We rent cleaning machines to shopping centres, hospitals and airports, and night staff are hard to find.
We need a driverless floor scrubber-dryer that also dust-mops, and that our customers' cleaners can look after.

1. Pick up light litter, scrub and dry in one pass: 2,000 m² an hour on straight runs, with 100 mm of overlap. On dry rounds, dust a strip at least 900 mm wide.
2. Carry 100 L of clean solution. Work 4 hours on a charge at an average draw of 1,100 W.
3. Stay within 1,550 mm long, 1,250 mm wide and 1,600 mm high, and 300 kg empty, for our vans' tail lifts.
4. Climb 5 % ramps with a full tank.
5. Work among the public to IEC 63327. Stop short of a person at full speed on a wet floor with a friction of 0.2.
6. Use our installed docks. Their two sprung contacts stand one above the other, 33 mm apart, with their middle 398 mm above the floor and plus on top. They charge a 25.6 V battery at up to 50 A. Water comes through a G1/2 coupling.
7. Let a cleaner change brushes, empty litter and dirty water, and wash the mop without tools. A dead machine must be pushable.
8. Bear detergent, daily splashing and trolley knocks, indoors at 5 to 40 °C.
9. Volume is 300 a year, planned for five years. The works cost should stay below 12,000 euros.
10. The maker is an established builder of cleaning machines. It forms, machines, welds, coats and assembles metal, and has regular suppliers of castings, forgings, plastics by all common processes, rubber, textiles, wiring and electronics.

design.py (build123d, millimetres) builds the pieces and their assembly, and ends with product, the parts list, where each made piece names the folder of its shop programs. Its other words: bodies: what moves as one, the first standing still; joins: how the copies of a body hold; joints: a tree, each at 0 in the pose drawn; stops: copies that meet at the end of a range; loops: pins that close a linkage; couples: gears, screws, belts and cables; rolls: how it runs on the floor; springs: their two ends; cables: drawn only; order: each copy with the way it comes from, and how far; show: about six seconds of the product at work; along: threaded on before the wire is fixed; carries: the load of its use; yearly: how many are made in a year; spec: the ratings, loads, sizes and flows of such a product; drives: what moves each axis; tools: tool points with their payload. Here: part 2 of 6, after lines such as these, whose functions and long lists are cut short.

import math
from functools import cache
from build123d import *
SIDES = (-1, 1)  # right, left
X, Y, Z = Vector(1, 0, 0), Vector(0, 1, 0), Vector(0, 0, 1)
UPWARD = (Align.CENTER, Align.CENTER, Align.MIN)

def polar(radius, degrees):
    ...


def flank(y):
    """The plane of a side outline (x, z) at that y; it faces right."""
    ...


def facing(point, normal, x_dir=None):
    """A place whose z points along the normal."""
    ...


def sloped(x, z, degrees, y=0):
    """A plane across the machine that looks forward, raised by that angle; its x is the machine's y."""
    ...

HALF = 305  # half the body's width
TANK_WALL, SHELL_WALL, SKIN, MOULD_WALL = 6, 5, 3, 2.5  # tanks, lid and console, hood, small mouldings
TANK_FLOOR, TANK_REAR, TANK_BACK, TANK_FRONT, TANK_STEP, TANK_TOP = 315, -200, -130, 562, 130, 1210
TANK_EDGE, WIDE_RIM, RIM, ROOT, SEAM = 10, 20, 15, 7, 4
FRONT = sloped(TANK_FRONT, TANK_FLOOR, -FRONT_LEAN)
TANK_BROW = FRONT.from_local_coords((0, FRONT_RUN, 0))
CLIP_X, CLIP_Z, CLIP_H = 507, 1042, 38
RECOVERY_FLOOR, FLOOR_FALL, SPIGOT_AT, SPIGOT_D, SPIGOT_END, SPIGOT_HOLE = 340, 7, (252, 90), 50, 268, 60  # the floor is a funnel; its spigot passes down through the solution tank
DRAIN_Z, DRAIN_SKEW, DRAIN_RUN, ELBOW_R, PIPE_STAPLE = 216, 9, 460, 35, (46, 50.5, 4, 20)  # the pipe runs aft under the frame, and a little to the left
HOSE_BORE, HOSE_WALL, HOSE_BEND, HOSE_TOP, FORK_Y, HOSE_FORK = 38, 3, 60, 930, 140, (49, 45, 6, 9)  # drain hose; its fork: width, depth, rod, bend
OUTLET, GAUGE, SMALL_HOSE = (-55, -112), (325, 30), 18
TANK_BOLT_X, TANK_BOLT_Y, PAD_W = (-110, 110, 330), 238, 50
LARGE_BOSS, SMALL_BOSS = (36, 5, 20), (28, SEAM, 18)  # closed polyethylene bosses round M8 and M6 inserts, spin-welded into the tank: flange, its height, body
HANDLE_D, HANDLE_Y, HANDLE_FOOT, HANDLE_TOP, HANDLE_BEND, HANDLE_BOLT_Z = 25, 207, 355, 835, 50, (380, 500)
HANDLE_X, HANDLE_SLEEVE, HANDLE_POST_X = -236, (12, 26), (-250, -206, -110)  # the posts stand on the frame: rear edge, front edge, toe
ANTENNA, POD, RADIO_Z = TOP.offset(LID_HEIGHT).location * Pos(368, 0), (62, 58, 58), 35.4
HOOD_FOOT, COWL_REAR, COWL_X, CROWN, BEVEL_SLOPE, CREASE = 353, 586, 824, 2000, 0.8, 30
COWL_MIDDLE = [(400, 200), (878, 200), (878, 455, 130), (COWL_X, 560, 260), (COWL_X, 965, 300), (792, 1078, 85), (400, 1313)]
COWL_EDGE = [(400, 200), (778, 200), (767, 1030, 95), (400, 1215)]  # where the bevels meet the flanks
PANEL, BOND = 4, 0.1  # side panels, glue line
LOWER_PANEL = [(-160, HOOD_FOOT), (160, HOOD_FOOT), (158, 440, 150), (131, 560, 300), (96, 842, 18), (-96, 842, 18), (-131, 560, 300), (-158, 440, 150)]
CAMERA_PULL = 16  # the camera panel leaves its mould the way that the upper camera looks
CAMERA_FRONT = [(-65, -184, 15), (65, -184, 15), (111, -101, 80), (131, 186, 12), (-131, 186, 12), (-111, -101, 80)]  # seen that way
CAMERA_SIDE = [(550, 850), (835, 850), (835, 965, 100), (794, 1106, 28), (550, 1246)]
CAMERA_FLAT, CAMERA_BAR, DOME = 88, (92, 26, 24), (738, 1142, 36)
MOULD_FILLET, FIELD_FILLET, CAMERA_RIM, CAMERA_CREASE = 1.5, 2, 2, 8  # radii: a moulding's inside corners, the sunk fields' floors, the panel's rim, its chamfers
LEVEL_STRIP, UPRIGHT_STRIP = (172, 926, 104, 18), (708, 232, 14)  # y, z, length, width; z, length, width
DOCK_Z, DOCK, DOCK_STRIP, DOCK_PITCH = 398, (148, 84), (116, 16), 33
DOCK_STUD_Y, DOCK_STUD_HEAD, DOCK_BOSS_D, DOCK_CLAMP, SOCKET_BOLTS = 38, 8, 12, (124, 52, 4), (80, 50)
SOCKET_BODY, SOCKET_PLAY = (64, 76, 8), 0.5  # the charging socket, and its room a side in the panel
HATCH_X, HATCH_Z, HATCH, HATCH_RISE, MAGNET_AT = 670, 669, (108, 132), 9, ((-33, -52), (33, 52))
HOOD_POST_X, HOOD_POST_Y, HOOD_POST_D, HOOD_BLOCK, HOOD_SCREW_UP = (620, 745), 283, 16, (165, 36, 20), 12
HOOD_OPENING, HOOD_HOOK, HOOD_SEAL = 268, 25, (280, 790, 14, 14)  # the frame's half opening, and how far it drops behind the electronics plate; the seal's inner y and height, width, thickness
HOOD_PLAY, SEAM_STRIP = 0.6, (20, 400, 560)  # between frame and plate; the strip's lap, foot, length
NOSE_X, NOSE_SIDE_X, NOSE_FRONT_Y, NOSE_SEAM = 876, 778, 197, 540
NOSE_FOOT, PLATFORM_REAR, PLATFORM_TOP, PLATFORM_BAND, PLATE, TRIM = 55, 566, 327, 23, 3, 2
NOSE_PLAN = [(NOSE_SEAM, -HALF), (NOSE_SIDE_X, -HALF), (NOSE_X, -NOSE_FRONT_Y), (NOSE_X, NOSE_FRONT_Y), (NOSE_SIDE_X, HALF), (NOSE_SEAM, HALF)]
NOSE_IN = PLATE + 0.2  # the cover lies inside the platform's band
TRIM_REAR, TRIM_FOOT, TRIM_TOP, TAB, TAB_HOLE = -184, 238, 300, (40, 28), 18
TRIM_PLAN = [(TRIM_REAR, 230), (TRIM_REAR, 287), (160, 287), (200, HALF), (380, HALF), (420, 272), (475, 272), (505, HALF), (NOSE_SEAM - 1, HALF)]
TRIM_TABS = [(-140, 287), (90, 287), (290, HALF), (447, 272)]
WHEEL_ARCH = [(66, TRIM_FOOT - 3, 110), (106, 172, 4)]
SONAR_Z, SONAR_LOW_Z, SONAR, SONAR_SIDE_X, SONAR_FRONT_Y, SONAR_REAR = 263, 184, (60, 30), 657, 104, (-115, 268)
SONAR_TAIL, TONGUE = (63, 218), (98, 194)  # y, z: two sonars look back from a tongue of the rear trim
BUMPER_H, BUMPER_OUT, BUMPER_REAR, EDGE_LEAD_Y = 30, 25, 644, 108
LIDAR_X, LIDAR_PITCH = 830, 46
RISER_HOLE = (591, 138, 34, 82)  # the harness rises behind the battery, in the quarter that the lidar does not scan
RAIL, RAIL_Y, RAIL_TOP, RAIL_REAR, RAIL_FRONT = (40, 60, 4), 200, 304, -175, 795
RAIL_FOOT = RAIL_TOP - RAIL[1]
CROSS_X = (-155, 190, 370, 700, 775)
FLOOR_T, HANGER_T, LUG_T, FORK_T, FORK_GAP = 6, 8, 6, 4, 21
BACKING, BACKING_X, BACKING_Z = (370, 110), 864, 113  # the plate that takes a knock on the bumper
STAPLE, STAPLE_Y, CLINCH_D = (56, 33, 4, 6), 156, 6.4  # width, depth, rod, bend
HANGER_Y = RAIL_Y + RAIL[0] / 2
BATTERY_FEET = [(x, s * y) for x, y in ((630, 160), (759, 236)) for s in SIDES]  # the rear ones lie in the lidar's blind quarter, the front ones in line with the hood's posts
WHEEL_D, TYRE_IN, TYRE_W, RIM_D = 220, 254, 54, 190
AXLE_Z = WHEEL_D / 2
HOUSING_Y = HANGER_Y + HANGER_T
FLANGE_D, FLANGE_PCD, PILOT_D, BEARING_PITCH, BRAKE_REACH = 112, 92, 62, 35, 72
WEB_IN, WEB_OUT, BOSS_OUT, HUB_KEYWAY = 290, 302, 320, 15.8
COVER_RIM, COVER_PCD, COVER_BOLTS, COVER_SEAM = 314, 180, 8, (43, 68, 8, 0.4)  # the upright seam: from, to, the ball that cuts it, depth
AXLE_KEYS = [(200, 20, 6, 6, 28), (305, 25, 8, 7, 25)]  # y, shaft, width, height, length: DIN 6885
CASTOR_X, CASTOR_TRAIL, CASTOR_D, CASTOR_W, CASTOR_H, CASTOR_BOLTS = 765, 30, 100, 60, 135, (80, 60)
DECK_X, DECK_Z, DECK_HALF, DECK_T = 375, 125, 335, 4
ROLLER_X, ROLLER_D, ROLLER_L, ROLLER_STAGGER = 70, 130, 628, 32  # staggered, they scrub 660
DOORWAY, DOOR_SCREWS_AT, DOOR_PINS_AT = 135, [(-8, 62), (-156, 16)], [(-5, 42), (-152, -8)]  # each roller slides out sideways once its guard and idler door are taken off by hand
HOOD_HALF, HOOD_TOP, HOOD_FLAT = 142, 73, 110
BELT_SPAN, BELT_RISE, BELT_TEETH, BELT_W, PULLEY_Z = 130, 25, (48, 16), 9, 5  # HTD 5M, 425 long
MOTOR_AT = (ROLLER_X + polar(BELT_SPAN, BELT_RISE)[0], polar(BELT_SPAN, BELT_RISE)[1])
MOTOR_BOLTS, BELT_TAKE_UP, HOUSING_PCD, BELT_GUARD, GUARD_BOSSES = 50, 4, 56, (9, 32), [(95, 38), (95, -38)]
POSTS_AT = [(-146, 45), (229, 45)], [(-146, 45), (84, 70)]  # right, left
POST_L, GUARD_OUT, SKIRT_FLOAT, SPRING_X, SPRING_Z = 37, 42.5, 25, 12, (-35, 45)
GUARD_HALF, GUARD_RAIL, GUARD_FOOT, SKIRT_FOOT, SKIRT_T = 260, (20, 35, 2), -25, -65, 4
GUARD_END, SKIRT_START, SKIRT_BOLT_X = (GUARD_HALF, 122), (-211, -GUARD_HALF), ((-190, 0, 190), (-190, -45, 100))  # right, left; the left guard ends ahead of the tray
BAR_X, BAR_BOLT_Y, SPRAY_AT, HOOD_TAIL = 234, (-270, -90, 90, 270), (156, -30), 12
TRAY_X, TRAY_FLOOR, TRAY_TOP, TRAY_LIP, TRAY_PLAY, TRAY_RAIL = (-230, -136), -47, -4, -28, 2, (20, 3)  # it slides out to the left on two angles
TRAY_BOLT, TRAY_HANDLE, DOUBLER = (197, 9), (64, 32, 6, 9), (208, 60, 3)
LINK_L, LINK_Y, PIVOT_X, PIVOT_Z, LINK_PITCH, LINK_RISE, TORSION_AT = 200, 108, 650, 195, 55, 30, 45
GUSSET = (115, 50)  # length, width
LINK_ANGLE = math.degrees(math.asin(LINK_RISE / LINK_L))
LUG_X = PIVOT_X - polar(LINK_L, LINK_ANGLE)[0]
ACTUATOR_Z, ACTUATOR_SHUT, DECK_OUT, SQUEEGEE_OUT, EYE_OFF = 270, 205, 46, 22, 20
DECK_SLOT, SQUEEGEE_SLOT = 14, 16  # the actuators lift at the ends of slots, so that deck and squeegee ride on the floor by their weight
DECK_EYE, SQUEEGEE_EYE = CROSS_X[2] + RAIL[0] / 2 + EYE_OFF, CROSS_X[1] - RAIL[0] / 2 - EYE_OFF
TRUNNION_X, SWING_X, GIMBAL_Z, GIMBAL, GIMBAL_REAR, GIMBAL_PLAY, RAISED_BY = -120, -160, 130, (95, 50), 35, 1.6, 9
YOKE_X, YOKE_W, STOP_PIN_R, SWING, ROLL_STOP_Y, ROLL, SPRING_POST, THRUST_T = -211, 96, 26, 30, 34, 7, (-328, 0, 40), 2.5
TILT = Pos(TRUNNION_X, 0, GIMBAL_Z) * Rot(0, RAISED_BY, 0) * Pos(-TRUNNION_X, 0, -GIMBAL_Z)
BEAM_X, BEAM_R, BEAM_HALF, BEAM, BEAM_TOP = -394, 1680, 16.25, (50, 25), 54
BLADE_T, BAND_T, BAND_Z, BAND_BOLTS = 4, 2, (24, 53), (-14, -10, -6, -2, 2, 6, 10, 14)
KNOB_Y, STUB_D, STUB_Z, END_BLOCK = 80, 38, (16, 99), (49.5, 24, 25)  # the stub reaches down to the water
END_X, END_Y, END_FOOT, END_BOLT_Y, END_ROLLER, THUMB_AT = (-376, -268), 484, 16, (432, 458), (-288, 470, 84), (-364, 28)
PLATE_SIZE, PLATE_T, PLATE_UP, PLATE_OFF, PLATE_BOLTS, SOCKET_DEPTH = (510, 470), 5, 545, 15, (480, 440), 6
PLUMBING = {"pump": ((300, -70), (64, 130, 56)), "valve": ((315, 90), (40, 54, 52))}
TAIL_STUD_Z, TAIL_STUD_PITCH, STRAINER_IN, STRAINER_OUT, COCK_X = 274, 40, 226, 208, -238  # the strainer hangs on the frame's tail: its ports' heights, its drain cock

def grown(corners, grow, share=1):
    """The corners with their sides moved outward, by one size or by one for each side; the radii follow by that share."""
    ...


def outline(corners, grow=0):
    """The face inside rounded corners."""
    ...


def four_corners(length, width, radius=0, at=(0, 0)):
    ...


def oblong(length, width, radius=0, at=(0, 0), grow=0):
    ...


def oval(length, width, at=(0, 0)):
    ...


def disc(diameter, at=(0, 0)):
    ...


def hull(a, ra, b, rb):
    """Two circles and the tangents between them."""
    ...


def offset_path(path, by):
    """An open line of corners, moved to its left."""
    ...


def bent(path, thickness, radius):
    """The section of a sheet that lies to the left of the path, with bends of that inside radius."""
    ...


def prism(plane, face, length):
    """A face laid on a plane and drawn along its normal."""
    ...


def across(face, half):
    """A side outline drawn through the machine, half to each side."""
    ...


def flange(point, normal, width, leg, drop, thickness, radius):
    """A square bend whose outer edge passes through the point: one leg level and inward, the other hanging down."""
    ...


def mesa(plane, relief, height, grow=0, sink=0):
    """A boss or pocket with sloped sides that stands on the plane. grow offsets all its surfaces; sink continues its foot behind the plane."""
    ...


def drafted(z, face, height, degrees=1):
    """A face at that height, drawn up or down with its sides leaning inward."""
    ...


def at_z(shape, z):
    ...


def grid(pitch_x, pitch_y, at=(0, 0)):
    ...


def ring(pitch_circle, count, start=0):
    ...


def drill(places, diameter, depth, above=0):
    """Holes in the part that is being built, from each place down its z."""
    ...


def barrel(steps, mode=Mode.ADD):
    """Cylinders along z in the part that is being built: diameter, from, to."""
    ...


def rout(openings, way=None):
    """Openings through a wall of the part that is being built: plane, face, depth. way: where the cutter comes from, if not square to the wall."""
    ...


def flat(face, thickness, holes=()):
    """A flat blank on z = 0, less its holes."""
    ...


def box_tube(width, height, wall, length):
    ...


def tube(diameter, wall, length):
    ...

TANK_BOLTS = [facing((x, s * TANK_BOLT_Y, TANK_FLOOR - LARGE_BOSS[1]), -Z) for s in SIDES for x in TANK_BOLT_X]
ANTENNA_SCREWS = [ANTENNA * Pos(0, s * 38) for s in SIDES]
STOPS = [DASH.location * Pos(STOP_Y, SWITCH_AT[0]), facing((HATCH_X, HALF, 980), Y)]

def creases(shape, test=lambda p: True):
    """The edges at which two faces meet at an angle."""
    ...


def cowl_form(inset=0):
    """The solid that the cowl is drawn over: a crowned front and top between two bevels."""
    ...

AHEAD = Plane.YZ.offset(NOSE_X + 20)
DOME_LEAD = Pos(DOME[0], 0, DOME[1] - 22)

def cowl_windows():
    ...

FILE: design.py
def make_cowl():
    with BuildPart() as cowl:
        add(cowl_form())
        add(cowl_form(SKIN), mode=Mode.SUBTRACT)
        add(across(oblong(400, 1000, at=(COWL_REAR + 200, HOOD_FOOT + 500)), HALF - PANEL - BOND), mode=Mode.INTERSECT)
        add([prism(AHEAD, window, -300) for window in cowl_windows()], mode=Mode.SUBTRACT)
        drill([DOME_LEAD], 16, 24)
    return cowl.part


def lower_windows():
    return [oblong(UPRIGHT_STRIP[2] + 1, UPRIGHT_STRIP[1] + 1, (UPRIGHT_STRIP[2] + 1) / 2, (0, UPRIGHT_STRIP[0])), oblong(2 * DOCK_STUD_Y, DOCK_PITCH, 0.5, (0, DOCK_Z), DOCK_BOSS_D / 2 + 2)]


def make_lower_panel():
    with BuildPart() as panel:
        add(cowl_form(-BOND - SKIN) & prism(AHEAD, outline(LOWER_PANEL), -150))
        add(cowl_form(-BOND), mode=Mode.SUBTRACT)
        add([prism(AHEAD, window, -150) for window in lower_windows()], mode=Mode.SUBTRACT)
    return panel.part


UPPER_CAMERA, LOWER_CAMERA, DOME_FIELD = sloped(801, 1058, CAMERA_PULL).location, sloped(850, 917, -33).location, sloped(696, 1152, 60)


@cache
def camera_form(inset=0):
    """A chamfered band over the cowl's brow, with a hood for the camera that looks down, two sunk fields and the dome's pedestal."""
    rings = [flank(y) * outline(grown(CAMERA_SIDE, [0, g, g, g, 0], 0), -inset) for y, g in ((-160, -28), (-CAMERA_FLAT, 0), (CAMERA_FLAT, 0), (160, -28))]
    pull = Plane(UPPER_CAMERA)
    foot, tip = ((point.X, point.Z) for v in (-70, 22) for point in [(LOWER_CAMERA * Pos(0, v)).position])
    edge = MOULD_FILLET + SKIN - inset
    hood = across(outline([foot, (*tip, 8), (846, 958, 8), (foot[0], 966)], -inset), 100) & mesa(pull.offset(-60), (four_corners(136, 200, 6, (0, -130)), [10] * 4), 100, -inset)
    pedestal = mesa(Plane.XY.offset(DOME[1] - 36), (four_corners(62, 72, 6, (DOME[0] - 5, 0)), [5] * 4), 36, -inset)
    rim = mesa(pull.offset(-200), (CAMERA_FRONT, [4.5] * 6), 250, -inset)
    in_front = lambda p: p.X > COWL_REAR and p.Z > CAMERA_SIDE[0][1] + 20 and pull.to_local_coords(p).Z > -190
    with BuildPart() as form:
        add(Solid.make_loft([r.outer_wire() for r in rings], ruled=True))
        fillet(creases(form.part, lambda p: in_front(p) and abs(abs(p.Y) - CAMERA_FLAT) < 0.01), CAMERA_CREASE - inset)
        add(rim, mode=Mode.INTERSECT)
        fillet(creases(form.part, in_front), MOULD_FILLET if inset else CAMERA_RIM)
        for floor, field in ((pull, (four_corners(118, 40, 8), [10] * 4)), (DOME_FIELD, (four_corners(92, 128, 8), [17, 10, 10, 10]))):
            add(mesa(floor.offset(14), field, -14, inset), mode=Mode.SUBTRACT)
            fillet(creases(form.part, lambda p: in_front(p) and abs(floor.to_local_coords(p).Z + inset) < 0.01), FIELD_FILLET + inset)
            fillet(creases(form.part, in_front), edge)
        add(hood.fillet(edge, creases(hood, lambda p: abs(p.Y) > 60 and p.X > foot[0] + 10)) & rim)
        fillet(creases(form.part, lambda p: p.X > CAMERA_SIDE[1][0] - 2 * SKIN), MOULD_FILLET + inset)
        add(pedestal.fillet(edge, at_z(pedestal, DOME[1] - inset)))
        fillet(creases(form.part, lambda p: in_front(p) and p.Z > DOME[1] - 36), MOULD_FILLET + inset / 2)
    return form.part


def camera_windows():
    return [(Plane(place), oblong(*CAMERA_BAR[:2], 6, grow=0.1), SKIN + 0.5) for place in (UPPER_CAMERA, LOWER_CAMERA)]


def make_camera_panel():
    with BuildPart() as panel:
        add(camera_form())
        add([camera_form(SKIN), cowl_form(-BOND)], mode=Mode.SUBTRACT)
        rout(camera_windows())
        drill([(DOME[0], 0, DOME[1])], 20.2, SKIN + 1)
    return panel.part


DOCK_FACE = Plane.YZ.offset(COWL_MIDDLE[1][0] + 10)


def bezel_form(inset=0):
    with BuildPart() as form:
        add(mesa(DOCK_FACE.offset(-16), (four_corners(*DOCK, 10, (0, DOCK_Z)), [0.4] * 4), 16, -inset))
        if not inset:
            fillet(form.faces().sort_by(Axis.X)[-1].edges(), 2)
        add(mesa(DOCK_FACE.offset(3), (four_corners(DOCK[0] - 20, DOCK[1] - 20, 3, (0, DOCK_Z)), [1] * 4), -6, inset), mode=Mode.SUBTRACT)
    return form.part


def make_dock_bezel():
    """Its bosses reach through the lower panel to the clamp plate, so that the studs squeeze no ABS."""
    depth, back = DOCK_FACE.origin.X - 3 - DOCK_BACK, Plane.YZ.offset(DOCK_BACK)
    with BuildPart() as bezel:
        add(bezel_form())
        add([bezel_form(MOULD_WALL), cowl_form(-2 * BOND - SKIN)], mode=Mode.SUBTRACT)
        feet = [back.shift_origin((DOCK_BACK, stud.position.Y, stud.position.Z)) for stud in DOCK_STUDS]
        add([Solid.make_cone(DOCK_BOSS_D / 2, DOCK_BOSS_D / 2 + 0.15, depth - 1, foot) for foot in feet])
        add([Solid.make_cone(3.4, 3.3, depth - MOULD_WALL, foot) for foot in feet], mode=Mode.SUBTRACT)
        drill(DOCK_STUDS, 6.6, SKIN + 2)
    return bezel.part


DOCK_STRIPS = [facing((DOCK_FACE.origin.X - 3, 0, DOCK_Z + s * DOCK_PITCH / 2), X, Y) for s in SIDES]
DOCK_STUDS = [strip * facing((s * DOCK_STUD_Y, 0, 2), Z, X * s) for strip in DOCK_STRIPS for s in SIDES]
DOCK_BACK = COWL_MIDDLE[1][0] + BOND - DOCK_CLAMP[0] ** 2 / (8 * (CROWN + COWL_MIDDLE[1][0] - COWL_X))  # where the clamp plate's ends meet the crowned panel


def make_dock_stud():
    """Its head lies flush in the strip"""
    with BuildPart() as stud:
        with BuildSketch(Plane.XZ):
            add(outline([(0, 0), (DOCK_STUD_HEAD / 2, 0), (3, 3 - DOCK_STUD_HEAD / 2), (3, -30), (0, -30)]))
        revolve()
    return stud.part


def make_dock_strip():
    """Two studs are clinched into it"""
    with BuildPart() as strip:
        add(flat(oblong(*DOCK_STRIP, 2), 2))
        add([Pos(s * DOCK_STUD_Y, 0, 2) * make_dock_stud() for s in SIDES], mode=Mode.SUBTRACT)
    return strip.part


def make_dock_clamp():
    """An insulating plate behind the lower panel, under the studs' nuts"""
    return flat(oblong(*DOCK_CLAMP[:2]), DOCK_CLAMP[2], [disc(6.6, p) for p in grid(2 * DOCK_STUD_Y, DOCK_PITCH)])


def make_level_lens():
    return flat(oval(*LEVEL_STRIP[2:]), 5)


def make_upright_lens():
    return flat(oval(*UPRIGHT_STRIP[1:]), 3)


def side_panel(holes):
    edge = grown(COWL_EDGE, [0, 2, 2, 0])
    top = edge[2][1] + (edge[3][1] - edge[2][1]) * (COWL_REAR - edge[2][0]) / (edge[3][0] - edge[2][0])
    foot = edge[1][0] + (edge[2][0] - edge[1][0]) * (HOOD_FOOT - edge[1][1]) / (edge[2][1] - edge[1][1])
    return flat(outline([(TANK_FRONT + SEAM, HOOD_FOOT, 3), (foot, HOOD_FOOT), edge[2], (COWL_REAR, top), (TANK_BROW.X + SEAM - 0.5, top + 3)]), PANEL, holes)


def make_right_panel():
    return side_panel([oblong(*SOCKET_BODY, (HATCH_X, HATCH_Z), SOCKET_PLAY), *[disc(10.1, (HATCH_X + u, HATCH_Z + v)) for u, v in MAGNET_AT], *[disc(4.5, p) for p in grid(*SOCKET_BOLTS, (HATCH_X, HATCH_Z))]])


def make_left_panel():
    return side_panel([disc(22.3, (STOPS[1].position.X, STOPS[1].position.Z))])  # stop button


def hatch_form(inset=0):
    top = Plane.XY.offset(HATCH_RISE + 3)
    with BuildPart() as form:
        add(drafted(0, oblong(*HATCH, 18, grow=-inset), HATCH_RISE - inset, 2))
        fillet(at_z(form, HATCH_RISE - inset), 5 - inset)
        add(mesa(top, (four_corners(52, 56, 4, (-4, -3)), [2] * 4), -4.5, inset), mode=Mode.SUBTRACT)  # field
        add(mesa(top, (four_corners(36, 5, 2, (-4, HATCH[1] / 2 - 13)), [1] * 4), -6, inset), mode=Mode.SUBTRACT)  # finger notch
    return form.part


def make_hatch():
    with BuildPart() as hatch:
        add(hatch_form())
        add(hatch_form(MOULD_WALL), mode=Mode.SUBTRACT)
        for at in MAGNET_AT:
            with Locations(at):
                Cone(6.5, 6.7, HATCH_RISE - 1, align=UPWARD)
                Cone(5.12, 5.02, HATCH_RISE - MOULD_WALL, align=UPWARD, mode=Mode.SUBTRACT)
    return hatch.part


def make_hood_block():
    """Bonded to a side panel; the spigots of two posts pass through it."""
    with BuildPart() as block:
        Box(*HOOD_BLOCK, align=UPWARD)
        drill([(s * (HOOD_POST_X[1] - HOOD_POST_X[0]) / 2, 0, HOOD_BLOCK[2]) for s in SIDES], 10.2, HOOD_BLOCK[2])
    return block.part


POST_CROSS_HOLE = facing((0, HOOD_POST_D / 2, HOOD_SCREW_UP), Y)


def make_hood_post():
    """A foot of the hood. A screw in the lidar slot holds it to a lug of the platform."""
    shoulder = HOOD_FOOT - PLATFORM_TOP
    with BuildPart() as post:
        barrel([(HOOD_POST_D, 0, shoulder), (10, shoulder, shoulder + HOOD_BLOCK[2] - 0.2)])
        ends(post)
        drill([(0, 0, shoulder + HOOD_BLOCK[2] - 0.2)], 6, 16)
        drill([POST_CROSS_HOLE], 6, HOOD_POST_D)
    return post.part


def make_hood_lug():
    half = HOOD_POST_D / 2
    return flat(outline([(-half, 0), (half, 0), (half, HOOD_SCREW_UP + 10, 4), (-half, HOOD_SCREW_UP + 10, 4)]), FORK_T, [disc(6.6, (0, HOOD_SCREW_UP))])


HOOD_FRAME = FRONT.offset(PLATE_OFF - PANEL - HOOD_PLAY)


def make_hood_frame():
    """An arch that closes the hood's back against water. It drops behind the electronics plate, over its upper spacers, and so holds the hood's top"""
    front, half, foot, top = HOOD_FRAME.offset(PANEL), HALF - PANEL - BOND, HOOD_FOOT - TANK_FLOOR + 1, PLATE_UP + PLATE_SIZE[1] / 2 - HOOD_HOOK
    inside = (cowl_form(SKIN + BOND) & front * oblong(2 * half, 900, at=(0, foot + 450))).faces()[0].moved(front.location.inverse())
    slots = [oval(60, 14.4).moved(Pos(s * PLATE_BOLTS[0] / 2, PLATE_UP + PLATE_BOLTS[1] / 2 - 22.6) * Rot(0, 0, 90)) for s in SIDES]
    return flat(inside, PANEL, [oblong(2 * HOOD_OPENING, 2 * top, 8), *slots])


def make_seam_strip():
    """Bonded behind the seam of cowl and side panel"""
    lap, bevel = SEAM_STRIP[0], Vector(BEVEL_SLOPE, 1).normalized()
    corner = Vector((PANEL + BOND) * BEVEL_SLOPE - (SKIN + BOND) * math.hypot(1, BEVEL_SLOPE), PANEL + BOND)
    return flat(outline([tuple(corner + p)[:2] for p in (Vector(), bevel * lap, bevel * lap + Z.cross(bevel) * PANEL, Vector(-lap, PANEL), Vector(-lap, 0))]), SEAM_STRIP[2])


# ---- Fittings on the body

def make_wand_clip():
    """Two jaws that spring round a spray wand. It is drawn about its parting, and stands on y = 0."""
    with BuildPart() as clip:
        section = bent([(-5, 34), (-5, 47), (-44, 47), (-44, 38), (-11, 0), (8, 0), (28, 38), (28, 47), (16, 47), (16, 34)], SKIN, 1.5)
        add([drafted(0, section, s * CLIP_H / 2, 0.6) for s in SIDES])
        drill([facing((0, SKIN, 0), Y)], 4.5, SKIN + 1, 1)
    return clip.part


ARM, ARM_Z = four_corners(66, 26, 6, (-49, 0)), (21, 43)


def pod_form(inset=0):
    with BuildPart() as form:
        for z, face, top, degrees, edge in ((0, oblong(*POD[:2], 10, grow=-inset), POD[2], 3, 10), (ARM_Z[0], outline(ARM, -inset), ARM_Z[1], 2, 4)):
            solid = drafted(z, face, top - z - inset, degrees)
            add(solid.fillet(edge - inset, at_z(solid, top - inset)))
        fillet(creases(form.part, lambda p: p.Z > ARM_Z[0] + 1), MOULD_FILLET + inset)
    return form.part


def under_arm():
    return mesa(Plane.XY, (grown(ARM, MOULD_FILLET + 0.5), [1.2] * 4), ARM_Z[0])


def make_antenna_pod():
    with BuildPart() as pod:
        add([pod_form(), drafted(0, oblong(30, 92, 8), SKIN)])
        fillet([e for e in at_z(pod, SKIN) if abs((e @ 0.5).Y) < POD[1] / 2], MOULD_FILLET)
        add([pod_form(MOULD_WALL), under_arm()], mode=Mode.SUBTRACT)
        drill([ANTENNA.inverse() * p for p in ANTENNA_SCREWS], 4.5, 0, SKIN)
    return pod.part


def make_handle():
    rise = HANDLE_TOP - HANDLE_FOOT
    with BuildPart() as handle:
        with BuildLine(Plane.YZ) as path:
            FilletPolyline((-HANDLE_Y, 0), (-HANDLE_Y, rise), (HANDLE_Y, rise), (HANDLE_Y, 0), radius=HANDLE_BEND)
        with BuildSketch():
            with Locations((0, -HANDLE_Y)):
                Circle(HANDLE_D / 2)
                Circle(HANDLE_D / 2 - 2, mode=Mode.SUBTRACT)
        sweep(path=path.line)
        drill([facing((0, s * (HANDLE_Y + HANDLE_D), z - HANDLE_FOOT), Y * s) for s in SIDES for z in HANDLE_BOLT_Z], HANDLE_SLEEVE[0] + 0.2, 2 * HANDLE_D)  # for welded sleeves
    return handle.part


# ---- Frame: welded, then powder coated

def nose_place(side, share, z, inset=NOSE_IN):
    """A place on the nose cover's side (0, 4), corner (1, 3) or front (2), a share of the way along it."""
    a, b = (Vector(*p, z) for p in offset_path(NOSE_PLAN, inset)[side:side + 2])
    return facing(a + (b - a) * share, (b - a).cross(Z), (b - a).normalized())


def under(place, z):
    """The screw's place under the tab that is folded in at this place."""
    point = (place * Pos(0, 0, -TAB_HOLE)).position
    return facing((point.X, point.Y, z - TRIM), -Z)


SIDE_SHARE, FRONT_SHARE = (SONAR_SIDE_X - NOSE_SEAM) / (NOSE_SIDE_X - NOSE_SEAM), 0.5 - SONAR_FRONT_Y / (2 * NOSE_FRONT_Y)
NOSE_SONARS = [nose_place(*p) for p in ((0, SIDE_SHARE, SONAR_Z), (1, 0.3, SONAR_Z), (1, 0.5, SONAR_LOW_Z), (2, FRONT_SHARE, SONAR_Z),
                                        (2, 1 - FRONT_SHARE, SONAR_Z), (3, 0.5, SONAR_LOW_Z), (3, 0.7, SONAR_Z), (4, 1 - SIDE_SHARE, SONAR_Z))]
REAR_SONARS = [facing((SONAR_REAR[0], s * TRIM_PLAN[1][1], SONAR_REAR[1]), Y * s, X) for s in SIDES]
TAIL_SONARS = [facing((RAIL_REAR - TRIM, s * SONAR_TAIL[0], SONAR_TAIL[1]), -X, Y) for s in SIDES]
TAIL_STUDS = [facing((RAIL_REAR, (u * TAIL_STUD_PITCH / 2 - s * OUTLET[1]), TAIL_STUD_Z), -X) for s in SIDES for u in SIDES]  # the right pair holds the strainer too
PLATFORM_UNDER = PLATFORM_TOP - PLATE
NOSE_TABS = [nose_place(side, share, PLATFORM_UNDER) for side, share in ((0, 0.62), (1, 0.5), (2, 0.1), (2, 0.9), (3, 0.5), (4, 0.38))]
NOSE_SCREWS = [under(tab, PLATFORM_UNDER) for tab in NOSE_TABS]
TRIM_SCREWS = [under(facing((x, s * y, 0), Y * s), RAIL_TOP) for s in SIDES for x, y in TRIM_TABS]
BATTERY_SCREWS = [facing((*p, PLATFORM_UNDER), -Z) for p in BATTERY_FEET]
LIDAR_SCREWS = [Pos(*p, PLATFORM_TOP) for p in grid(LIDAR_PITCH, LIDAR_PITCH, (LIDAR_X, 0))]
CASTOR_SCREWS = [Pos(*p, CASTOR_H + LUG_T) for p in grid(*CASTOR_BOLTS, (CASTOR_X, 0))]


def ears(size):
    """The two screw holes of a bought module, at its ends."""
    return [(0, s * (size[1] / 2 + 7)) for s in SIDES]


PLUMBING_SEATS = {name: facing((*at, RAIL_TOP), -Z, X) for name, (at, size) in PLUMBING.items()}
PLUMBING_SCREWS = [PLUMBING_SEATS[name] * Pos(*p, PLATE) for name, (at, size) in PLUMBING.items() for p in ears(size)]


def plan(place):
    return place.position.X, place.position.Y


def make_rail():
    return box_tube(*RAIL, RAIL_FRONT - RAIL_REAR)


def make_cross_tube():
    return box_tube(*RAIL, 2 * RAIL_Y - RAIL[0])


def make_riser():
    return box_tube(RAIL[0], PLATFORM_UNDER - RAIL_TOP, 2, RAIL_FRONT - PLATFORM_REAR - SEAM)


def make_floor_plate():
    left = [(TRIM_REAR + 6, 281, 6), (162, 281), (202, 299), (378, 299), (418, 266), (PLATFORM_REAR - 10, 266, 6)]
    return flat(outline([(x, -y, *r) for x, y, *r in left] + left[::-1]), FLOOR_T,
                [*[disc(9, plan(p)) for p in TANK_BOLTS], *[disc(5, plan(p)) for p in TRIM_SCREWS], *[disc(4, plan(p)) for p in PLUMBING_SCREWS],
                 disc(36, OUTLET), disc(32, GAUGE), disc(SPIGOT_HOLE + 2, SPIGOT_AT)])


def make_platform():
    """Carries battery, lidar and hood; its folded band is the floor of the lidar slot."""
    edge = [(PLATFORM_REAR, -HALF), *NOSE_PLAN[1:-1], (PLATFORM_REAR, HALF)]
    inner = offset_path(edge, 2 * PLATE + 4)
    with BuildPart() as platform:
        add(prism(Plane.XY.offset(PLATFORM_UNDER), outline(inner), PLATE))
        for a, b in zip(inner, inner[1:]):
            a, b = Vector(*a, PLATFORM_TOP), Vector(*b, PLATFORM_TOP)
            out = (b - a).cross(Z).normalized()
            add(flange((a + b) / 2 + out * (2 * PLATE + 4), out, (b - a).length, 20, PLATFORM_BAND, PLATE, PLATE))
        for places, diameter in ((BATTERY_SCREWS, 9), (NOSE_SCREWS, CLINCH_D), (LIDAR_SCREWS, 3.4), ([Pos(LIDAR_X, 0)], 52)):
            drill([(*plan(p), PLATFORM_TOP) for p in places], diameter, PLATE)
        rout([(Plane.XY.offset(PLATFORM_TOP), oblong(*RISER_HOLE[2:], 12, (RISER_HOLE[0], s * RISER_HOLE[1])), PLATE) for s in SIDES])  # harness
    return platform.part


def make_wheel_hanger():
    return flat(outline([(-60, RAIL_TOP - AXLE_Z), (-60, -60, 45), (60, -60, 45), (60, RAIL_TOP - AXLE_Z)]), HANGER_T, [disc(PILOT_D + 0.4), *[disc(9, p) for p in ring(FLANGE_PCD, 4, 45)]])


def make_handle_post():
    """Welded to a rail's outer face; it takes the handle's load past the tank."""
    (rear, front, toe), top, foot = HANDLE_POST_X, HANDLE_BOLT_Z[1] + 15, RAIL_FOOT + 5
    return flat(outline([(toe, foot), (toe, RAIL_TOP - 5), (front, RAIL_TOP - 5, 10), (front, top, 10), (rear, top, 10), (rear, foot + 45, 30), (front, foot, 30)]), HANGER_T, [disc(9, (HANDLE_X, z)) for z in HANDLE_BOLT_Z])


def make_castor_pedestal():
    half, rear, front = 72, CROSS_X[3] - 12, BACKING_X
    with BuildPart() as pedestal:
        add(prism(Plane.YZ.offset(rear), bent([(-half, RAIL_FOOT), (-half, CASTOR_H), (half, CASTOR_H), (half, RAIL_FOOT)], LUG_T, 8), front - rear))
        drill(CASTOR_SCREWS, 9, LUG_T)
    return pedestal.part


def make_bumper_plate():
    return flat(oblong(*BACKING, 8), LUG_T, [disc(12, (EDGE_LEAD_Y, NOSE_FOOT + BUMPER_H / 2 - BACKING_Z))])


def staple(width, depth, rod, bend):
    with BuildPart() as bow:
        with BuildLine(Plane.YZ) as path:
            FilletPolyline((-width / 2, 0), (-width / 2, -depth), (width / 2, -depth), (width / 2, 0), radius=bend)
        with BuildSketch():
            add(disc(rod, (0, -width / 2)))
        sweep(path=path.line)
    return bow.part


def make_harness_staple():
    """Hangs under a cross tube; the harness is tied to it."""
    return staple(*STAPLE)


def make_pipe_staple():
    """Hangs under the rear cross tube; the drain pipe lies in it."""
    return staple(*PIPE_STAPLE)


def make_hose_fork():
    """Welded to the handle; the drain hose is pressed in between its prongs."""
    return staple(*HOSE_FORK)

def make_link_hanger():
    """About the lower pivot; it stands against a cross tube."""
    tube_face = CROSS_X[3] - RAIL[0] / 2 - PIVOT_X
    return flat(outline([(tube_face, RAIL_TOP - PIVOT_Z - 4), (-16, RAIL_TOP - PIVOT_Z - 4, 5), (-16, -16, 14), (14, -16, 14), (tube_face, 30)]), LUG_T, [disc(8), disc(8, (0, LINK_PITCH))])


def make_actuator_lug():
    return flat(outline([(-EYE_OFF, -20), (10, -11, 8), (10, 11, 8), (-EYE_OFF, 20)]), FORK_T, [disc(6.3)])


def make_gimbal_hanger():
    """About the trunnion; its notch takes the rear cross tube."""
    tube_face, foot = CROSS_X[0] + RAIL[0] / 2 - TRUNNION_X, RAIL_FOOT - GIMBAL_Z
    return flat(outline([(-16, -16, 14), (16, -16, 14), (6, foot + 50, 5), (tube_face, foot + 50), (tube_face, foot), (tube_face - 34, foot), (-16, 45, 30)]), LUG_T, [disc(10.2)])


def make_tank_pad():
    return flat(oblong(700, PAD_W, 4, (180, 0)), TANK_FLOOR - RAIL_TOP - FLOOR_T, [disc(LARGE_BOSS[0] + 1, (x, 0)) for x in TANK_BOLT_X])


# ---- Nose cover and trims

def sonar_slots(places):
    rout([(Plane(place), oval(SONAR[0] - 6, SONAR[1] - 6), TRIM + 1) for place in places])


def make_nose_cover():
    top = PLATFORM_UNDER - 2 * TRIM
    side = [(NOSE_SEAM, TRIM_FOOT + 2), (604, TRIM_FOOT + 2, 40), (648, NOSE_FOOT + BUMPER_H), (648, NOSE_FOOT), (900, NOSE_FOOT), (900, top - 3), (PLATFORM_REAR + 2, top - 3), (PLATFORM_REAR + 2, TRIM_TOP), (NOSE_SEAM, TRIM_TOP)]
    with BuildPart() as nose:
        with BuildSketch():
            add(bent(offset_path(NOSE_PLAN, NOSE_IN), TRIM, 4))
        extrude(amount=top)
        add(across(outline(side), HALF), mode=Mode.INTERSECT)
        add([flange(tab.position, tab.z_axis.direction, *TAB, 12, TRIM, TRIM) for tab in NOSE_TABS])
        drill(NOSE_SCREWS, 5.5, TRIM)
        sonar_slots(NOSE_SONARS)
        drill([facing((NOSE_X, EDGE_LEAD_Y, NOSE_FOOT + BUMPER_H / 2), X)], 8, 8)  # the safety edge's lead
    return nose.part


def side_trim(lower_edge):
    """The left trim's plan, with its tabs, cut to a lower edge."""
    with BuildPart() as trim:
        with BuildSketch():
            add(bent(TRIM_PLAN[::-1], TRIM, TRIM))
        extrude(amount=TRIM_TOP - 2)
        add(across(outline([(TRIM_REAR - 5, TRIM_FOOT - 3), *lower_edge, (NOSE_SEAM, TRIM_FOOT + 2), (NOSE_SEAM, TRIM_TOP + 5), (TRIM_REAR - 5, TRIM_TOP + 5)]), HALF + 5), mode=Mode.INTERSECT)
        add([flange((x, y, RAIL_TOP), Y, *TAB, 12, TRIM, TRIM) for x, y in TRIM_TABS])
        drill(TRIM_SCREWS[len(TRIM_TABS):], 5.5, TRIM)
        sonar_slots(REAR_SONARS[1:])
    return trim.part


def make_right_trim():
    with BuildPart() as trim:
        add(side_trim([*WHEEL_ARCH, (124, 172, 4), (150, 213, 8), (206, 213, 10), (262, TRIM_FOOT + 2, 20)]))
        mirror(about=Plane.XZ, mode=Mode.REPLACE)
    return trim.part


def make_left_trim():
    return side_trim([*WHEEL_ARCH, (124, 172, 4), (124, TRIM_FOOT + 2, 10)])  # clears the rear brush motor


def make_rear_trim():
    """Lies on the rear cross tube, between the handle's posts, and closes the rails' ends."""
    left = [(*TONGUE, 10), (TONGUE[0], RAIL_FOOT, 4), (HANGER_Y - 5, RAIL_FOOT, 3), (HANGER_Y - 5, RAIL_TOP - 2, 3)]
    with BuildPart() as trim:
        add(prism(Plane.YZ.offset(RAIL_REAR), outline(left + [(-y, *rest) for y, *rest in left[::-1]]), -TRIM))
        drill(TAIL_STUDS, 7.5, 0, TRIM)
        sonar_slots(TAIL_SONARS)
    return trim.part


# ---- Wheel drives. Each piece is drawn along z, which points outward from the machine's middle

def ends(part, size=0.5):
    """Lead-in chamfers on the circles of both end faces."""
    box = part.part.bounding_box()
    chamfer([e for z in (box.min.Z, box.max.Z) for e in at_z(part, z) if e.geom_type == GeomType.CIRCLE], size)


BEARING_Y = (HOUSING_Y, HOUSING_Y + BEARING_PITCH)
AXLE_END = AXLE_KEYS[0][0] - 20


def make_axle():
    with BuildPart() as axle:
        barrel([(19.98, AXLE_END, HOUSING_Y - 4), (25.01, HOUSING_Y - 4, BEARING_Y[1] + 15), (30, BEARING_Y[1] + 15, WEB_IN), (24.98, WEB_IN, BOSS_OUT - 1)])  # 6205 seats, k6; seal land
        ends(axle, 0.8)
        add(Pos(0, 0, HOUSING_Y - 1.3) * tube(27, 1.55, 1.3), mode=Mode.SUBTRACT)  # DIN 471 groove
        for y, shaft, width, height, length in AXLE_KEYS:
            rout([(Plane((shaft / 2, 0, y), x_dir=Z, z_dir=X), oval(length, width), height / 2 + 0.5)])
        drill([(0, 0, BOSS_OUT - 1)], 8, 24)
    return axle.part


def make_axle_housing():
    nose = WEB_IN - 2
    with BuildPart() as housing:
        barrel([(PILOT_D, HOUSING_Y - 3, HOUSING_Y), (FLANGE_D, HOUSING_Y, HOUSING_Y + 10), (66, HOUSING_Y + 10, nose)])
        barrel([(51.98, HOUSING_Y - 3, BEARING_Y[0] + 15), (46, HOUSING_Y, nose), (51.98, BEARING_Y[1], nose)], Mode.SUBTRACT)  # 6205 seats, N7
        ends(housing)
        drill([(*p, HOUSING_Y + 10) for p in ring(FLANGE_PCD, 4, 45)], 9, 10)
    return housing.part


def make_axle_spacer():
    with BuildPart() as spacer:
        add(tube(32, 3.4, BEARING_PITCH - 15))
        ends(spacer, 0.3)
    return spacer.part


def make_wheel_hub():
    with BuildPart() as hub:
        barrel([(RIM_D, TYRE_IN, WEB_OUT), (50, WEB_OUT, BOSS_OUT)])
        barrel([(RIM_D - 20, TYRE_IN, WEB_IN), (25, TYRE_IN, BOSS_OUT)], Mode.SUBTRACT)
        ends(hub, 0.8)
        add(prism(Plane.XY.offset(WEB_IN), oblong(HUB_KEYWAY, AXLE_KEYS[1][2], at=(HUB_KEYWAY / 2, 0)), BOSS_OUT - WEB_IN), mode=Mode.SUBTRACT)  # DIN 6885 keyway
        drill([(*p, WEB_OUT) for p in ring(COVER_PCD, COVER_BOLTS)], 4, 10)
    return hub.part


def make_tyre():
    with BuildPart() as tyre:
        with BuildSketch(Plane.XZ):
            add(outline([(RIM_D / 2 + 0.05, TYRE_IN, 1), (WHEEL_D / 2, TYRE_IN, 7), (WHEEL_D / 2, TYRE_IN + TYRE_W, 7), (RIM_D / 2 + 0.05, TYRE_IN + TYRE_W, 1)]))
        revolve()
    return tyre.part


COVER_T, COVER_R = 2.3, 103  # a 2.5 sheet, thinned in forming
COVER_LINE = [(0, 333), (30, 333, 17), (35, WEB_OUT, 4), (76, WEB_OUT, 4), (84, COVER_RIM, 3), (96, COVER_RIM, 3), (99, TYRE_IN + TYRE_W + 0.5, 2.5), (COVER_R + 12, TYRE_IN + TYRE_W + 0.5)]  # its inside


def cover_form(grow=0):
    with BuildPart() as form:
        with BuildSketch(Plane.XZ):
            add(outline([*COVER_LINE, (COVER_LINE[-1][0], WEB_IN), (0, WEB_IN)], [grow] * (len(COVER_LINE) - 1) + [0] * 3))
        revolve()
    return form.part


def make_wheel_cover():
    start, end, ball, depth = COVER_SEAM
    half = (end - start + ball) / 2
    with BuildPart() as cover:
        add(cover_form(COVER_T))
        add(cover_form(), mode=Mode.SUBTRACT)
        barrel([(2 * COVER_R, WEB_IN, 350)], Mode.INTERSECT)
        drill([(*p, COVER_RIM + COVER_T) for p in ring(COVER_PCD, COVER_BOLTS)], 4.5, COVER_T, 1)
        for s in SIDES:
            middle = Plane((0, s * (start + end) / 2, WEB_OUT + COVER_T + ball / 2 - depth), x_dir=Y, z_dir=X)
            add(Solid.revolve(middle * outline([(-half, 0), (half, 0), (half, ball / 2, ball / 2), (-half, ball / 2, ball / 2)]), 360, Axis(middle.origin, Y)), mode=Mode.SUBTRACT)
    return cover.part


# ---- Brush deck, about its middle. Side plates, drives and guards are drawn looking at them; the left drive is the right one, turned about

DECK = Pos(DECK_X, 0, DECK_Z)
DECK_SIDES = [DECK * Rot(0, 0, turn) * flank(-DECK_HALF - DECK_T).location for turn in (0, 180)]  # z = 0 is the side plate's outer face
BELT_LINE = Pos(ROLLER_X, 0) * Rot(0, 0, BELT_RISE)
BOSS_PLACES = [plan(BELT_LINE * Pos(*p)) for p in GUARD_BOSSES]
HOUSING_BOLTS = ring(HOUSING_PCD, 3, 90)
HOUSING_FLANGE, HOUSING_DEPTH, STUB_SEAT, CROSS_PIN_Z, STUB_TIP, SET_SCREW_Z = 3, 21, -15, -36, -45, PULLEY_Z + 4
COLLAR_Z, ROLLER_RECESS, PULLEY_HUB, PULLEY_KEY = -HOUSING_DEPTH - 4.5, 16.6, 26, (PULLEY_Z + 11, 15, 5, 5, 16)  # key: z, shaft, width, height, length; DIN 6885


def housing_holes(x):
    return [disc(44.3, (x, 0)), *[disc(4, (x + u, v)) for u, v in HOUSING_BOLTS]]


TRAY_WAY = (TRAY_X[0] - TRAY_PLAY - TRAY_RAIL[1], TRAY_X[1] + TRAY_PLAY + TRAY_RAIL[1])  # the heels of the tray's rails


def side_plate(notch=(), more_holes=()):
    edge = [(-BAR_X - 12, -45, 8), *notch, (BAR_X + 12, -45, 8), (BAR_X + 12, 70, 20), (226, 98, 10), (140, 98, 15), (128, 90, 10), (-112, 90, 25), (-166, 60, 15), (-182, 20, 15), (-BAR_X - 12, 20, 8)]
    slot = lambda width, at: Pos(*at) * Rot(0, 0, BELT_RISE) * oval(width + BELT_TAKE_UP, width)  # the motor slides to tension its belt
    holes = [slot(40.4, MOTOR_AT), *[slot(5.5, p) for p in grid(MOTOR_BOLTS, MOTOR_BOLTS, MOTOR_AT)], *[disc(4, p) for p in BOSS_PLACES], disc(4.95, (SPRING_X, SPRING_Z[0]))]
    holes += [*housing_holes(ROLLER_X), disc(DOORWAY, (-ROLLER_X, 0)), *[disc(5, p) for p in DOOR_SCREWS_AT], *[disc(4.95, p) for p in DOOR_PINS_AT]]
    return flat(outline(edge), DECK_T, [*holes, *more_holes])


def make_side_plate():
    return side_plate()


def make_left_side_plate():
    """The tray passes through its notch"""
    rear, front, top = -TRAY_WAY[0], -TRAY_WAY[1], TRAY_TOP + 3
    return side_plate([(front, -45), (front, top - 6, 3), (rear - 21, top - 6, 3), (rear - 15, top, 3), (rear, top, 3), (rear, -45)], [disc(5, TRAY_BOLT)])


def make_idler_door():
    """Carries a roller's idle bearings. It sits on two pins, under two thumb screws."""
    edge = [(-168, -45, 8), (3, -45, 6), (3, 76, 8), (-105, 76, 30), (-143, 28, 6), (-168, 28, 8)]
    return flat(outline(edge), DECK_T, [*housing_holes(-ROLLER_X), *[disc(5.5, p) for p in DOOR_SCREWS_AT], *[disc(5.2, p) for p in DOOR_PINS_AT]])


def make_deck_hood():
    knee = HOOD_TOP - HOOD_HALF + HOOD_FLAT
    with BuildPart() as hood:
        add(across(bent([(HOOD_HALF, -40), (HOOD_HALF, knee), (HOOD_FLAT, HOOD_TOP), (-HOOD_FLAT, HOOD_TOP), (-HOOD_HALF, knee), (-HOOD_HALF, HOOD_TAIL)], TRIM, 4), DECK_HALF))
    return hood.part


def make_deck_doubler():
    """Under a lug, from fold to fold of the hood."""
    return flat(oblong(*DOUBLER[:2], 10), DOUBLER[2])


def make_deck_lug():
    """About the lower pin. Its foot is a rib across the doubler, which leads the deck's weight to the hood's two folds."""
    foot = DECK_Z + HOOD_TOP + DOUBLER[2] - PIVOT_Z - LINK_RISE
    rear, front = (DECK_X + s * (DOUBLER[0] / 2 - 5) - LUG_X for s in SIDES)
    edge = [(rear, foot), (front, foot), (14, LINK_PITCH + 14, 12), (-14, LINK_PITCH + 14, 12), (-36, foot + 20, 20), (rear, foot + 6)]
    return flat(outline(edge), LUG_T, [disc(8), disc(8, (0, LINK_PITCH))])


def make_front_bar():
    return flat(oblong(2 * DECK_HALF, 45, 0, (0, -20)), DECK_T, [disc(4, (y, -34)) for y in BAR_BOLT_Y])


def make_front_skirt():
    return flat(oblong(2 * DECK_HALF - 2, 40, 2, (0, SKIRT_FOOT + 22)), SKIRT_T, [disc(4.5, (y, -34)) for y in BAR_BOLT_Y])


def make_front_strip():
    return flat(oblong(2 * BAR_BOLT_Y[-1] + 40, 18, 2, (0, -34)), TRIM, [disc(4.5, (y, -34)) for y in BAR_BOLT_Y])


SPRAY_JETS, SPRAY_INLET = [facing((0, -7, DECK_HALF + 90 * k), -Y) for k in range(-3, 4)], facing((0, 7, DECK_HALF - 45), Y)


def make_spray_bar():
    with BuildPart() as bar:
        add(tube(14, 2, 2 * DECK_HALF))
        drill(SPRAY_JETS, 2, 4)
        drill([SPRAY_INLET], 7, 6)
    return bar.part


def make_debris_tray():
    """Its lip stands close behind the rear roller, and catches what slides down the hood. Its right end is folded up; the front plate closes the left."""
    (rear, front), end = TRAY_X, DECK_HALF - 3
    start = end - 2 * TRIM - 3
    with BuildPart() as tray:
        add(prism(flank(DECK_HALF + DECK_T), bent([(rear, TRAY_TOP), (rear, TRAY_FLOOR), (front, TRAY_FLOOR), (front, TRAY_LIP)], TRIM, TRIM), DECK_HALF + DECK_T + start))
        add(flange(((rear + front) / 2, -end, -TRAY_FLOOR), -Y, front - rear - 14, 20, TRAY_TOP - TRAY_FLOOR - 6, TRIM, TRIM).mirror(Plane.XY))
        drill([((rear + front) / 2, 60 * k, TRAY_FLOOR + TRIM) for k in range(-5, 6)], 4, TRIM)  # drains
    return tray.part


def make_tray_front():
    """Lies on the left side plate, under one thumb screw, and passes below the belt guard."""
    rear, front, (x, z) = 6 - TRAY_WAY[0], -5 - TRAY_WAY[1], TRAY_BOLT
    edge = [(front, TRAY_FLOOR - 3, 4), (rear, TRAY_FLOOR - 3, 4), (rear, z - 5, 4), (x + 10, z + 10, 6), (x - 10, z + 10, 6), (x - 14, TRAY_TOP - 1, 3), (front + 26, TRAY_TOP - 1, 6), (front, TRAY_LIP + 4, 4)]
    return flat(outline(edge), TRIM, [disc(6, TRAY_BOLT)])


def make_tray_handle():
    return staple(*TRAY_HANDLE)


def make_tray_rail():
    """An angle between the side plates, drawn about its heel."""
    leg, wall = TRAY_RAIL
    return flat(outline([(0, 0), (leg, 0), (leg, wall), (wall, wall), (wall, leg), (0, leg)]), 2 * DECK_HALF + DECK_T)


def make_roller_housing():
    with BuildPart() as housing:
        barrel([(44, -HOUSING_DEPTH, 0), (68, 0, HOUSING_FLANGE)])
        barrel([(26, -HOUSING_DEPTH, 0), (31.98, STUB_SEAT, HOUSING_FLANGE)], Mode.SUBTRACT)  # a lip seal; two 6002, N7
        ends(housing)
        drill([(*p, HOUSING_FLANGE) for p in HOUSING_BOLTS], 4.5, HOUSING_FLANGE)
    return housing.part


def make_bearing_cover():
    """Keeps the outer rings in their housing."""
    return flat(disc(68), TRIM, [disc(PULLEY_HUB + 2), *[disc(4.5, p) for p in HOUSING_BOLTS]])


def stub_shaft(end, longer=0):
    with BuildPart() as stub:
        barrel([(20, STUB_TIP - longer, STUB_SEAT), (32, COLLAR_Z, COLLAR_Z + 4), (15.01, STUB_SEAT, STUB_SEAT + 18), (14.99, STUB_SEAT + 18, end)])  # 6002 seat, k6; the collar slings water off the bearings
        ends(stub, 0.8)
        add(Pos(0, 0, STUB_SEAT + 18) * tube(17, 1.35, 1.1), mode=Mode.SUBTRACT)  # DIN 471 groove
        drill([facing((10, 0, CROSS_PIN_Z - longer), X)], 5, 20)
    return stub.part


DIMPLE = facing((7.5, 0, SET_SCREW_Z), X)  # the dog point of a set screw places the pulley along the shaft


def make_drive_stub():
    z, shaft, width, height, length = PULLEY_KEY
    with BuildPart() as stub:
        add(stub_shaft(PULLEY_Z + 22))
        drill([DIMPLE], 2.6, 2)
        rout([(Plane((-shaft / 2, 0, z), x_dir=Z, z_dir=-X), oval(length, width), height / 2 + 0.5)])
    return stub.part


def make_idle_stub():
    return stub_shaft(7, ROLLER_STAGGER)


ROLLER_SPRING_L = ROLLER_STAGGER + DECK_T + 0.1


def make_roller_spring():
    """On the idle stub; it pushes the roller against the drive stub's collar, and gives it 4 of end float."""
    return tube(26, 1.6, ROLLER_SPRING_L)


def belt_guard_form(inset=0):
    with BuildPart() as form:
        add(drafted(BELT_GUARD[0], hull((0, 0), 47 - inset, (BELT_SPAN, 0), 22 - inset), BELT_GUARD[1] - BELT_GUARD[0] - inset))
        fillet(at_z(form, BELT_GUARD[1] - inset), 4 - inset)
    return form.part


def make_belt_guard():
    with BuildPart() as guard:
        add([belt_guard_form(), drafted(BELT_GUARD[0], oval(2 * GUARD_BOSSES[0][1] + 12, 12).moved(Pos(GUARD_BOSSES[0][0], 0) * Rot(0, 0, 90)), SKIN)])
        add([drafted(BELT_GUARD[0], disc(9, at), -BELT_GUARD[0]) for at in GUARD_BOSSES])
        add(belt_guard_form(MOULD_WALL), mode=Mode.SUBTRACT)
        drill([(*at, BELT_GUARD[0] + SKIN) for at in GUARD_BOSSES], 4.5, BELT_GUARD[0] + SKIN)
    return guard.part


def make_skirt_post():
    with BuildPart() as post:
        barrel([(16, 0, POST_L)])
        ends(post)
        drill([(0, 0, POST_L)], 8, 18)
    return post.part


def guard_plate(side):
    """side: 0 for the right guard, 1 for the left."""
    ((x0, z0), (x1, z1)), end, hook = POSTS_AT[side], GUARD_END[side], SPRING_Z[1] + 10
    edge = [(-GUARD_HALF + 40, GUARD_FOOT), (end, GUARD_FOOT), (end, 10, 4), (x1 + 18, 14, 4), (x1 + 18, z1 + 14, 8), (x1 - 18, z1 + 14, 8), (x1 - 22, 36, 6), (SPRING_X + 22, 36, 6),
            (SPRING_X + 12, hook, 6), (SPRING_X - 12, hook, 6), (SPRING_X - 22, 36, 6), (SPRING_X - 40, 36, 6), (SPRING_X - 44, 14, 4), (x0 + 24, 14, 4), (x0 + 20, z0 + 14, 8), (x0 - 20, z0 + 14, 8), (x0 - 24, 10, 4), (-GUARD_HALF + 40, 10, 4)]
    slots = [oblong(width, SKIRT_FLOAT + 10.1, 5.2, (x, z - SKIRT_FLOAT / 2)) for (x, z), width in zip(POSTS_AT[side], (11.6, 10.4))]  # the wide one lets either end rise alone
    return flat(outline(edge), DECK_T, [*slots, disc(4.95, (SPRING_X, SPRING_Z[1])), *[disc(4, (x, -10)) for x in SKIRT_BOLT_X[side]]])


RAIL_HOLES = [[facing((-GUARD_RAIL[0] / 2, GUARD_FOOT + GUARD_RAIL[1] / 2 + 10, GUARD_HALF - 4 + x), -X) for x in bolts] for bolts in SKIRT_BOLT_X]  # clear the skirt screws' tips


def guard_rail(side):
    with BuildPart() as rail:
        add(box_tube(*GUARD_RAIL, GUARD_HALF + GUARD_END[side] - 8))
        drill(RAIL_HOLES[side], 6, GUARD_RAIL[2])
    return rail.part


def side_skirt(side):
    start, end = SKIRT_START[side], GUARD_END[side]
    return flat(oblong(end - start, -SKIRT_FOOT, 4, ((start + end) / 2, SKIRT_FOOT / 2)), SKIRT_T, [disc(4.5, (x, -10)) for x in SKIRT_BOLT_X[side]])


def skirt_strip(side):
    first, middle, last = SKIRT_BOLT_X[side]
    return flat(oblong(last - first + 36, 20, 2, (middle, -10)), PLATE, [disc(4.5, (x, -10)) for x in SKIRT_BOLT_X[side]])


def make_guard_plate():
    return guard_plate(0)


def make_left_guard_plate():
    return guard_plate(1)


def make_guard_rail():
    return guard_rail(0)


def make_left_guard_rail():
    return guard_rail(1)


def make_side_skirt():
    return side_skirt(0)


def make_left_skirt():
    return side_skirt(1)


def make_skirt_strip():
    return skirt_strip(0)


def make_left_skirt_strip():
    return skirt_strip(1)


def make_skirt_spring():
    return tube(10, 1, SPRING_Z[1] - SPRING_Z[0] - 5)


# Links, drawn from their pivots on the frame along -x

LEVER_EYE = (DECK_EYE + ACTUATOR_SHUT + DECK_OUT, ACTUATOR_Z)
TORSION = (PIVOT_X - polar(TORSION_AT, LINK_ANGLE)[0], PIVOT_Z + polar(TORSION_AT, LINK_ANGLE)[1])


def make_link():
    return flat(oval(LINK_L + 28, 28, (-LINK_L / 2, 0)), LUG_T, [disc(12), disc(12, (-LINK_L, 0))])


def make_torsion_tube():
    return tube(25, 3, 2 * LINK_Y)


def make_link_gusset():
    """Between torsion tube and lower link, against side knocks on the deck."""
    length, width = GUSSET
    return flat(outline([(0, 0), (-length, 0), (-length, -6), (-8, -width, 6), (0, -width)]), FORK_T)


def eye_slot(eye, length):
    """The actuator's pin lifts at its front end."""
    return oval(length + 6.4, 6.4, (eye[0] - 0.2 - length / 2, eye[1]))


def make_lift_lever():
    x, z = LEVER_EYE[0] - TORSION[0], LEVER_EYE[1] - TORSION[1]
    return flat(outline([(-38, -20, 18), (12, -20, 20), (x + 10, z - 10, 20), (x + 10, z + 10, 9), (x - DECK_SLOT - 12, z + 10, 16)]), FORK_T, [disc(25.3), eye_slot((x, z), DECK_SLOT)])


# ---- Squeegee mount

GIMBAL_EYE = (SQUEEGEE_EYE - ACTUATOR_SHUT - SQUEEGEE_OUT, ACTUATOR_Z)
YOKE_HALF = GIMBAL[1] / 2 + GIMBAL_PLAY + LUG_T
CARRIER_X = YOKE_X - LUG_T - THRUST_T - 0.2  # the carrier's front face
ROLL_PIVOT = TILT * facing((CARRIER_X, 0, GIMBAL_Z), X, Y)


def on_beam(radius, degrees, z):
    """A place on the squeegee's arc, whose z points to the rear."""
    return Pos(BEAM_X + BEAM_R, 0, z) * Rot(0, 0, degrees) * facing((-radius, 0, 0), -X, Y)


def beam_middle(y):
    return BEAM_X + BEAM_R - math.sqrt(BEAM_R ** 2 - y ** 2), y


KNOBS = [Pos(*beam_middle(s * KNOB_Y), BEAM_TOP + LUG_T) for s in SIDES]
END_SCREWS = [Pos(*beam_middle(s * y), BEAM_TOP + PLATE) for s in SIDES for y in END_BOLT_Y]
BAND_Z_BOLT = BEAM_TOP - BEAM[1] / 2
BAND_OUT = BEAM[0] / 2 + BLADE_T + BAND_T
BAND_SCREWS = {s: [on_beam(BEAM_R + s * BAND_OUT, a, BAND_Z_BOLT) * Rot(90 - 90 * s, 0, 0) for a in BAND_BOLTS] for s in SIDES}  # front, rear
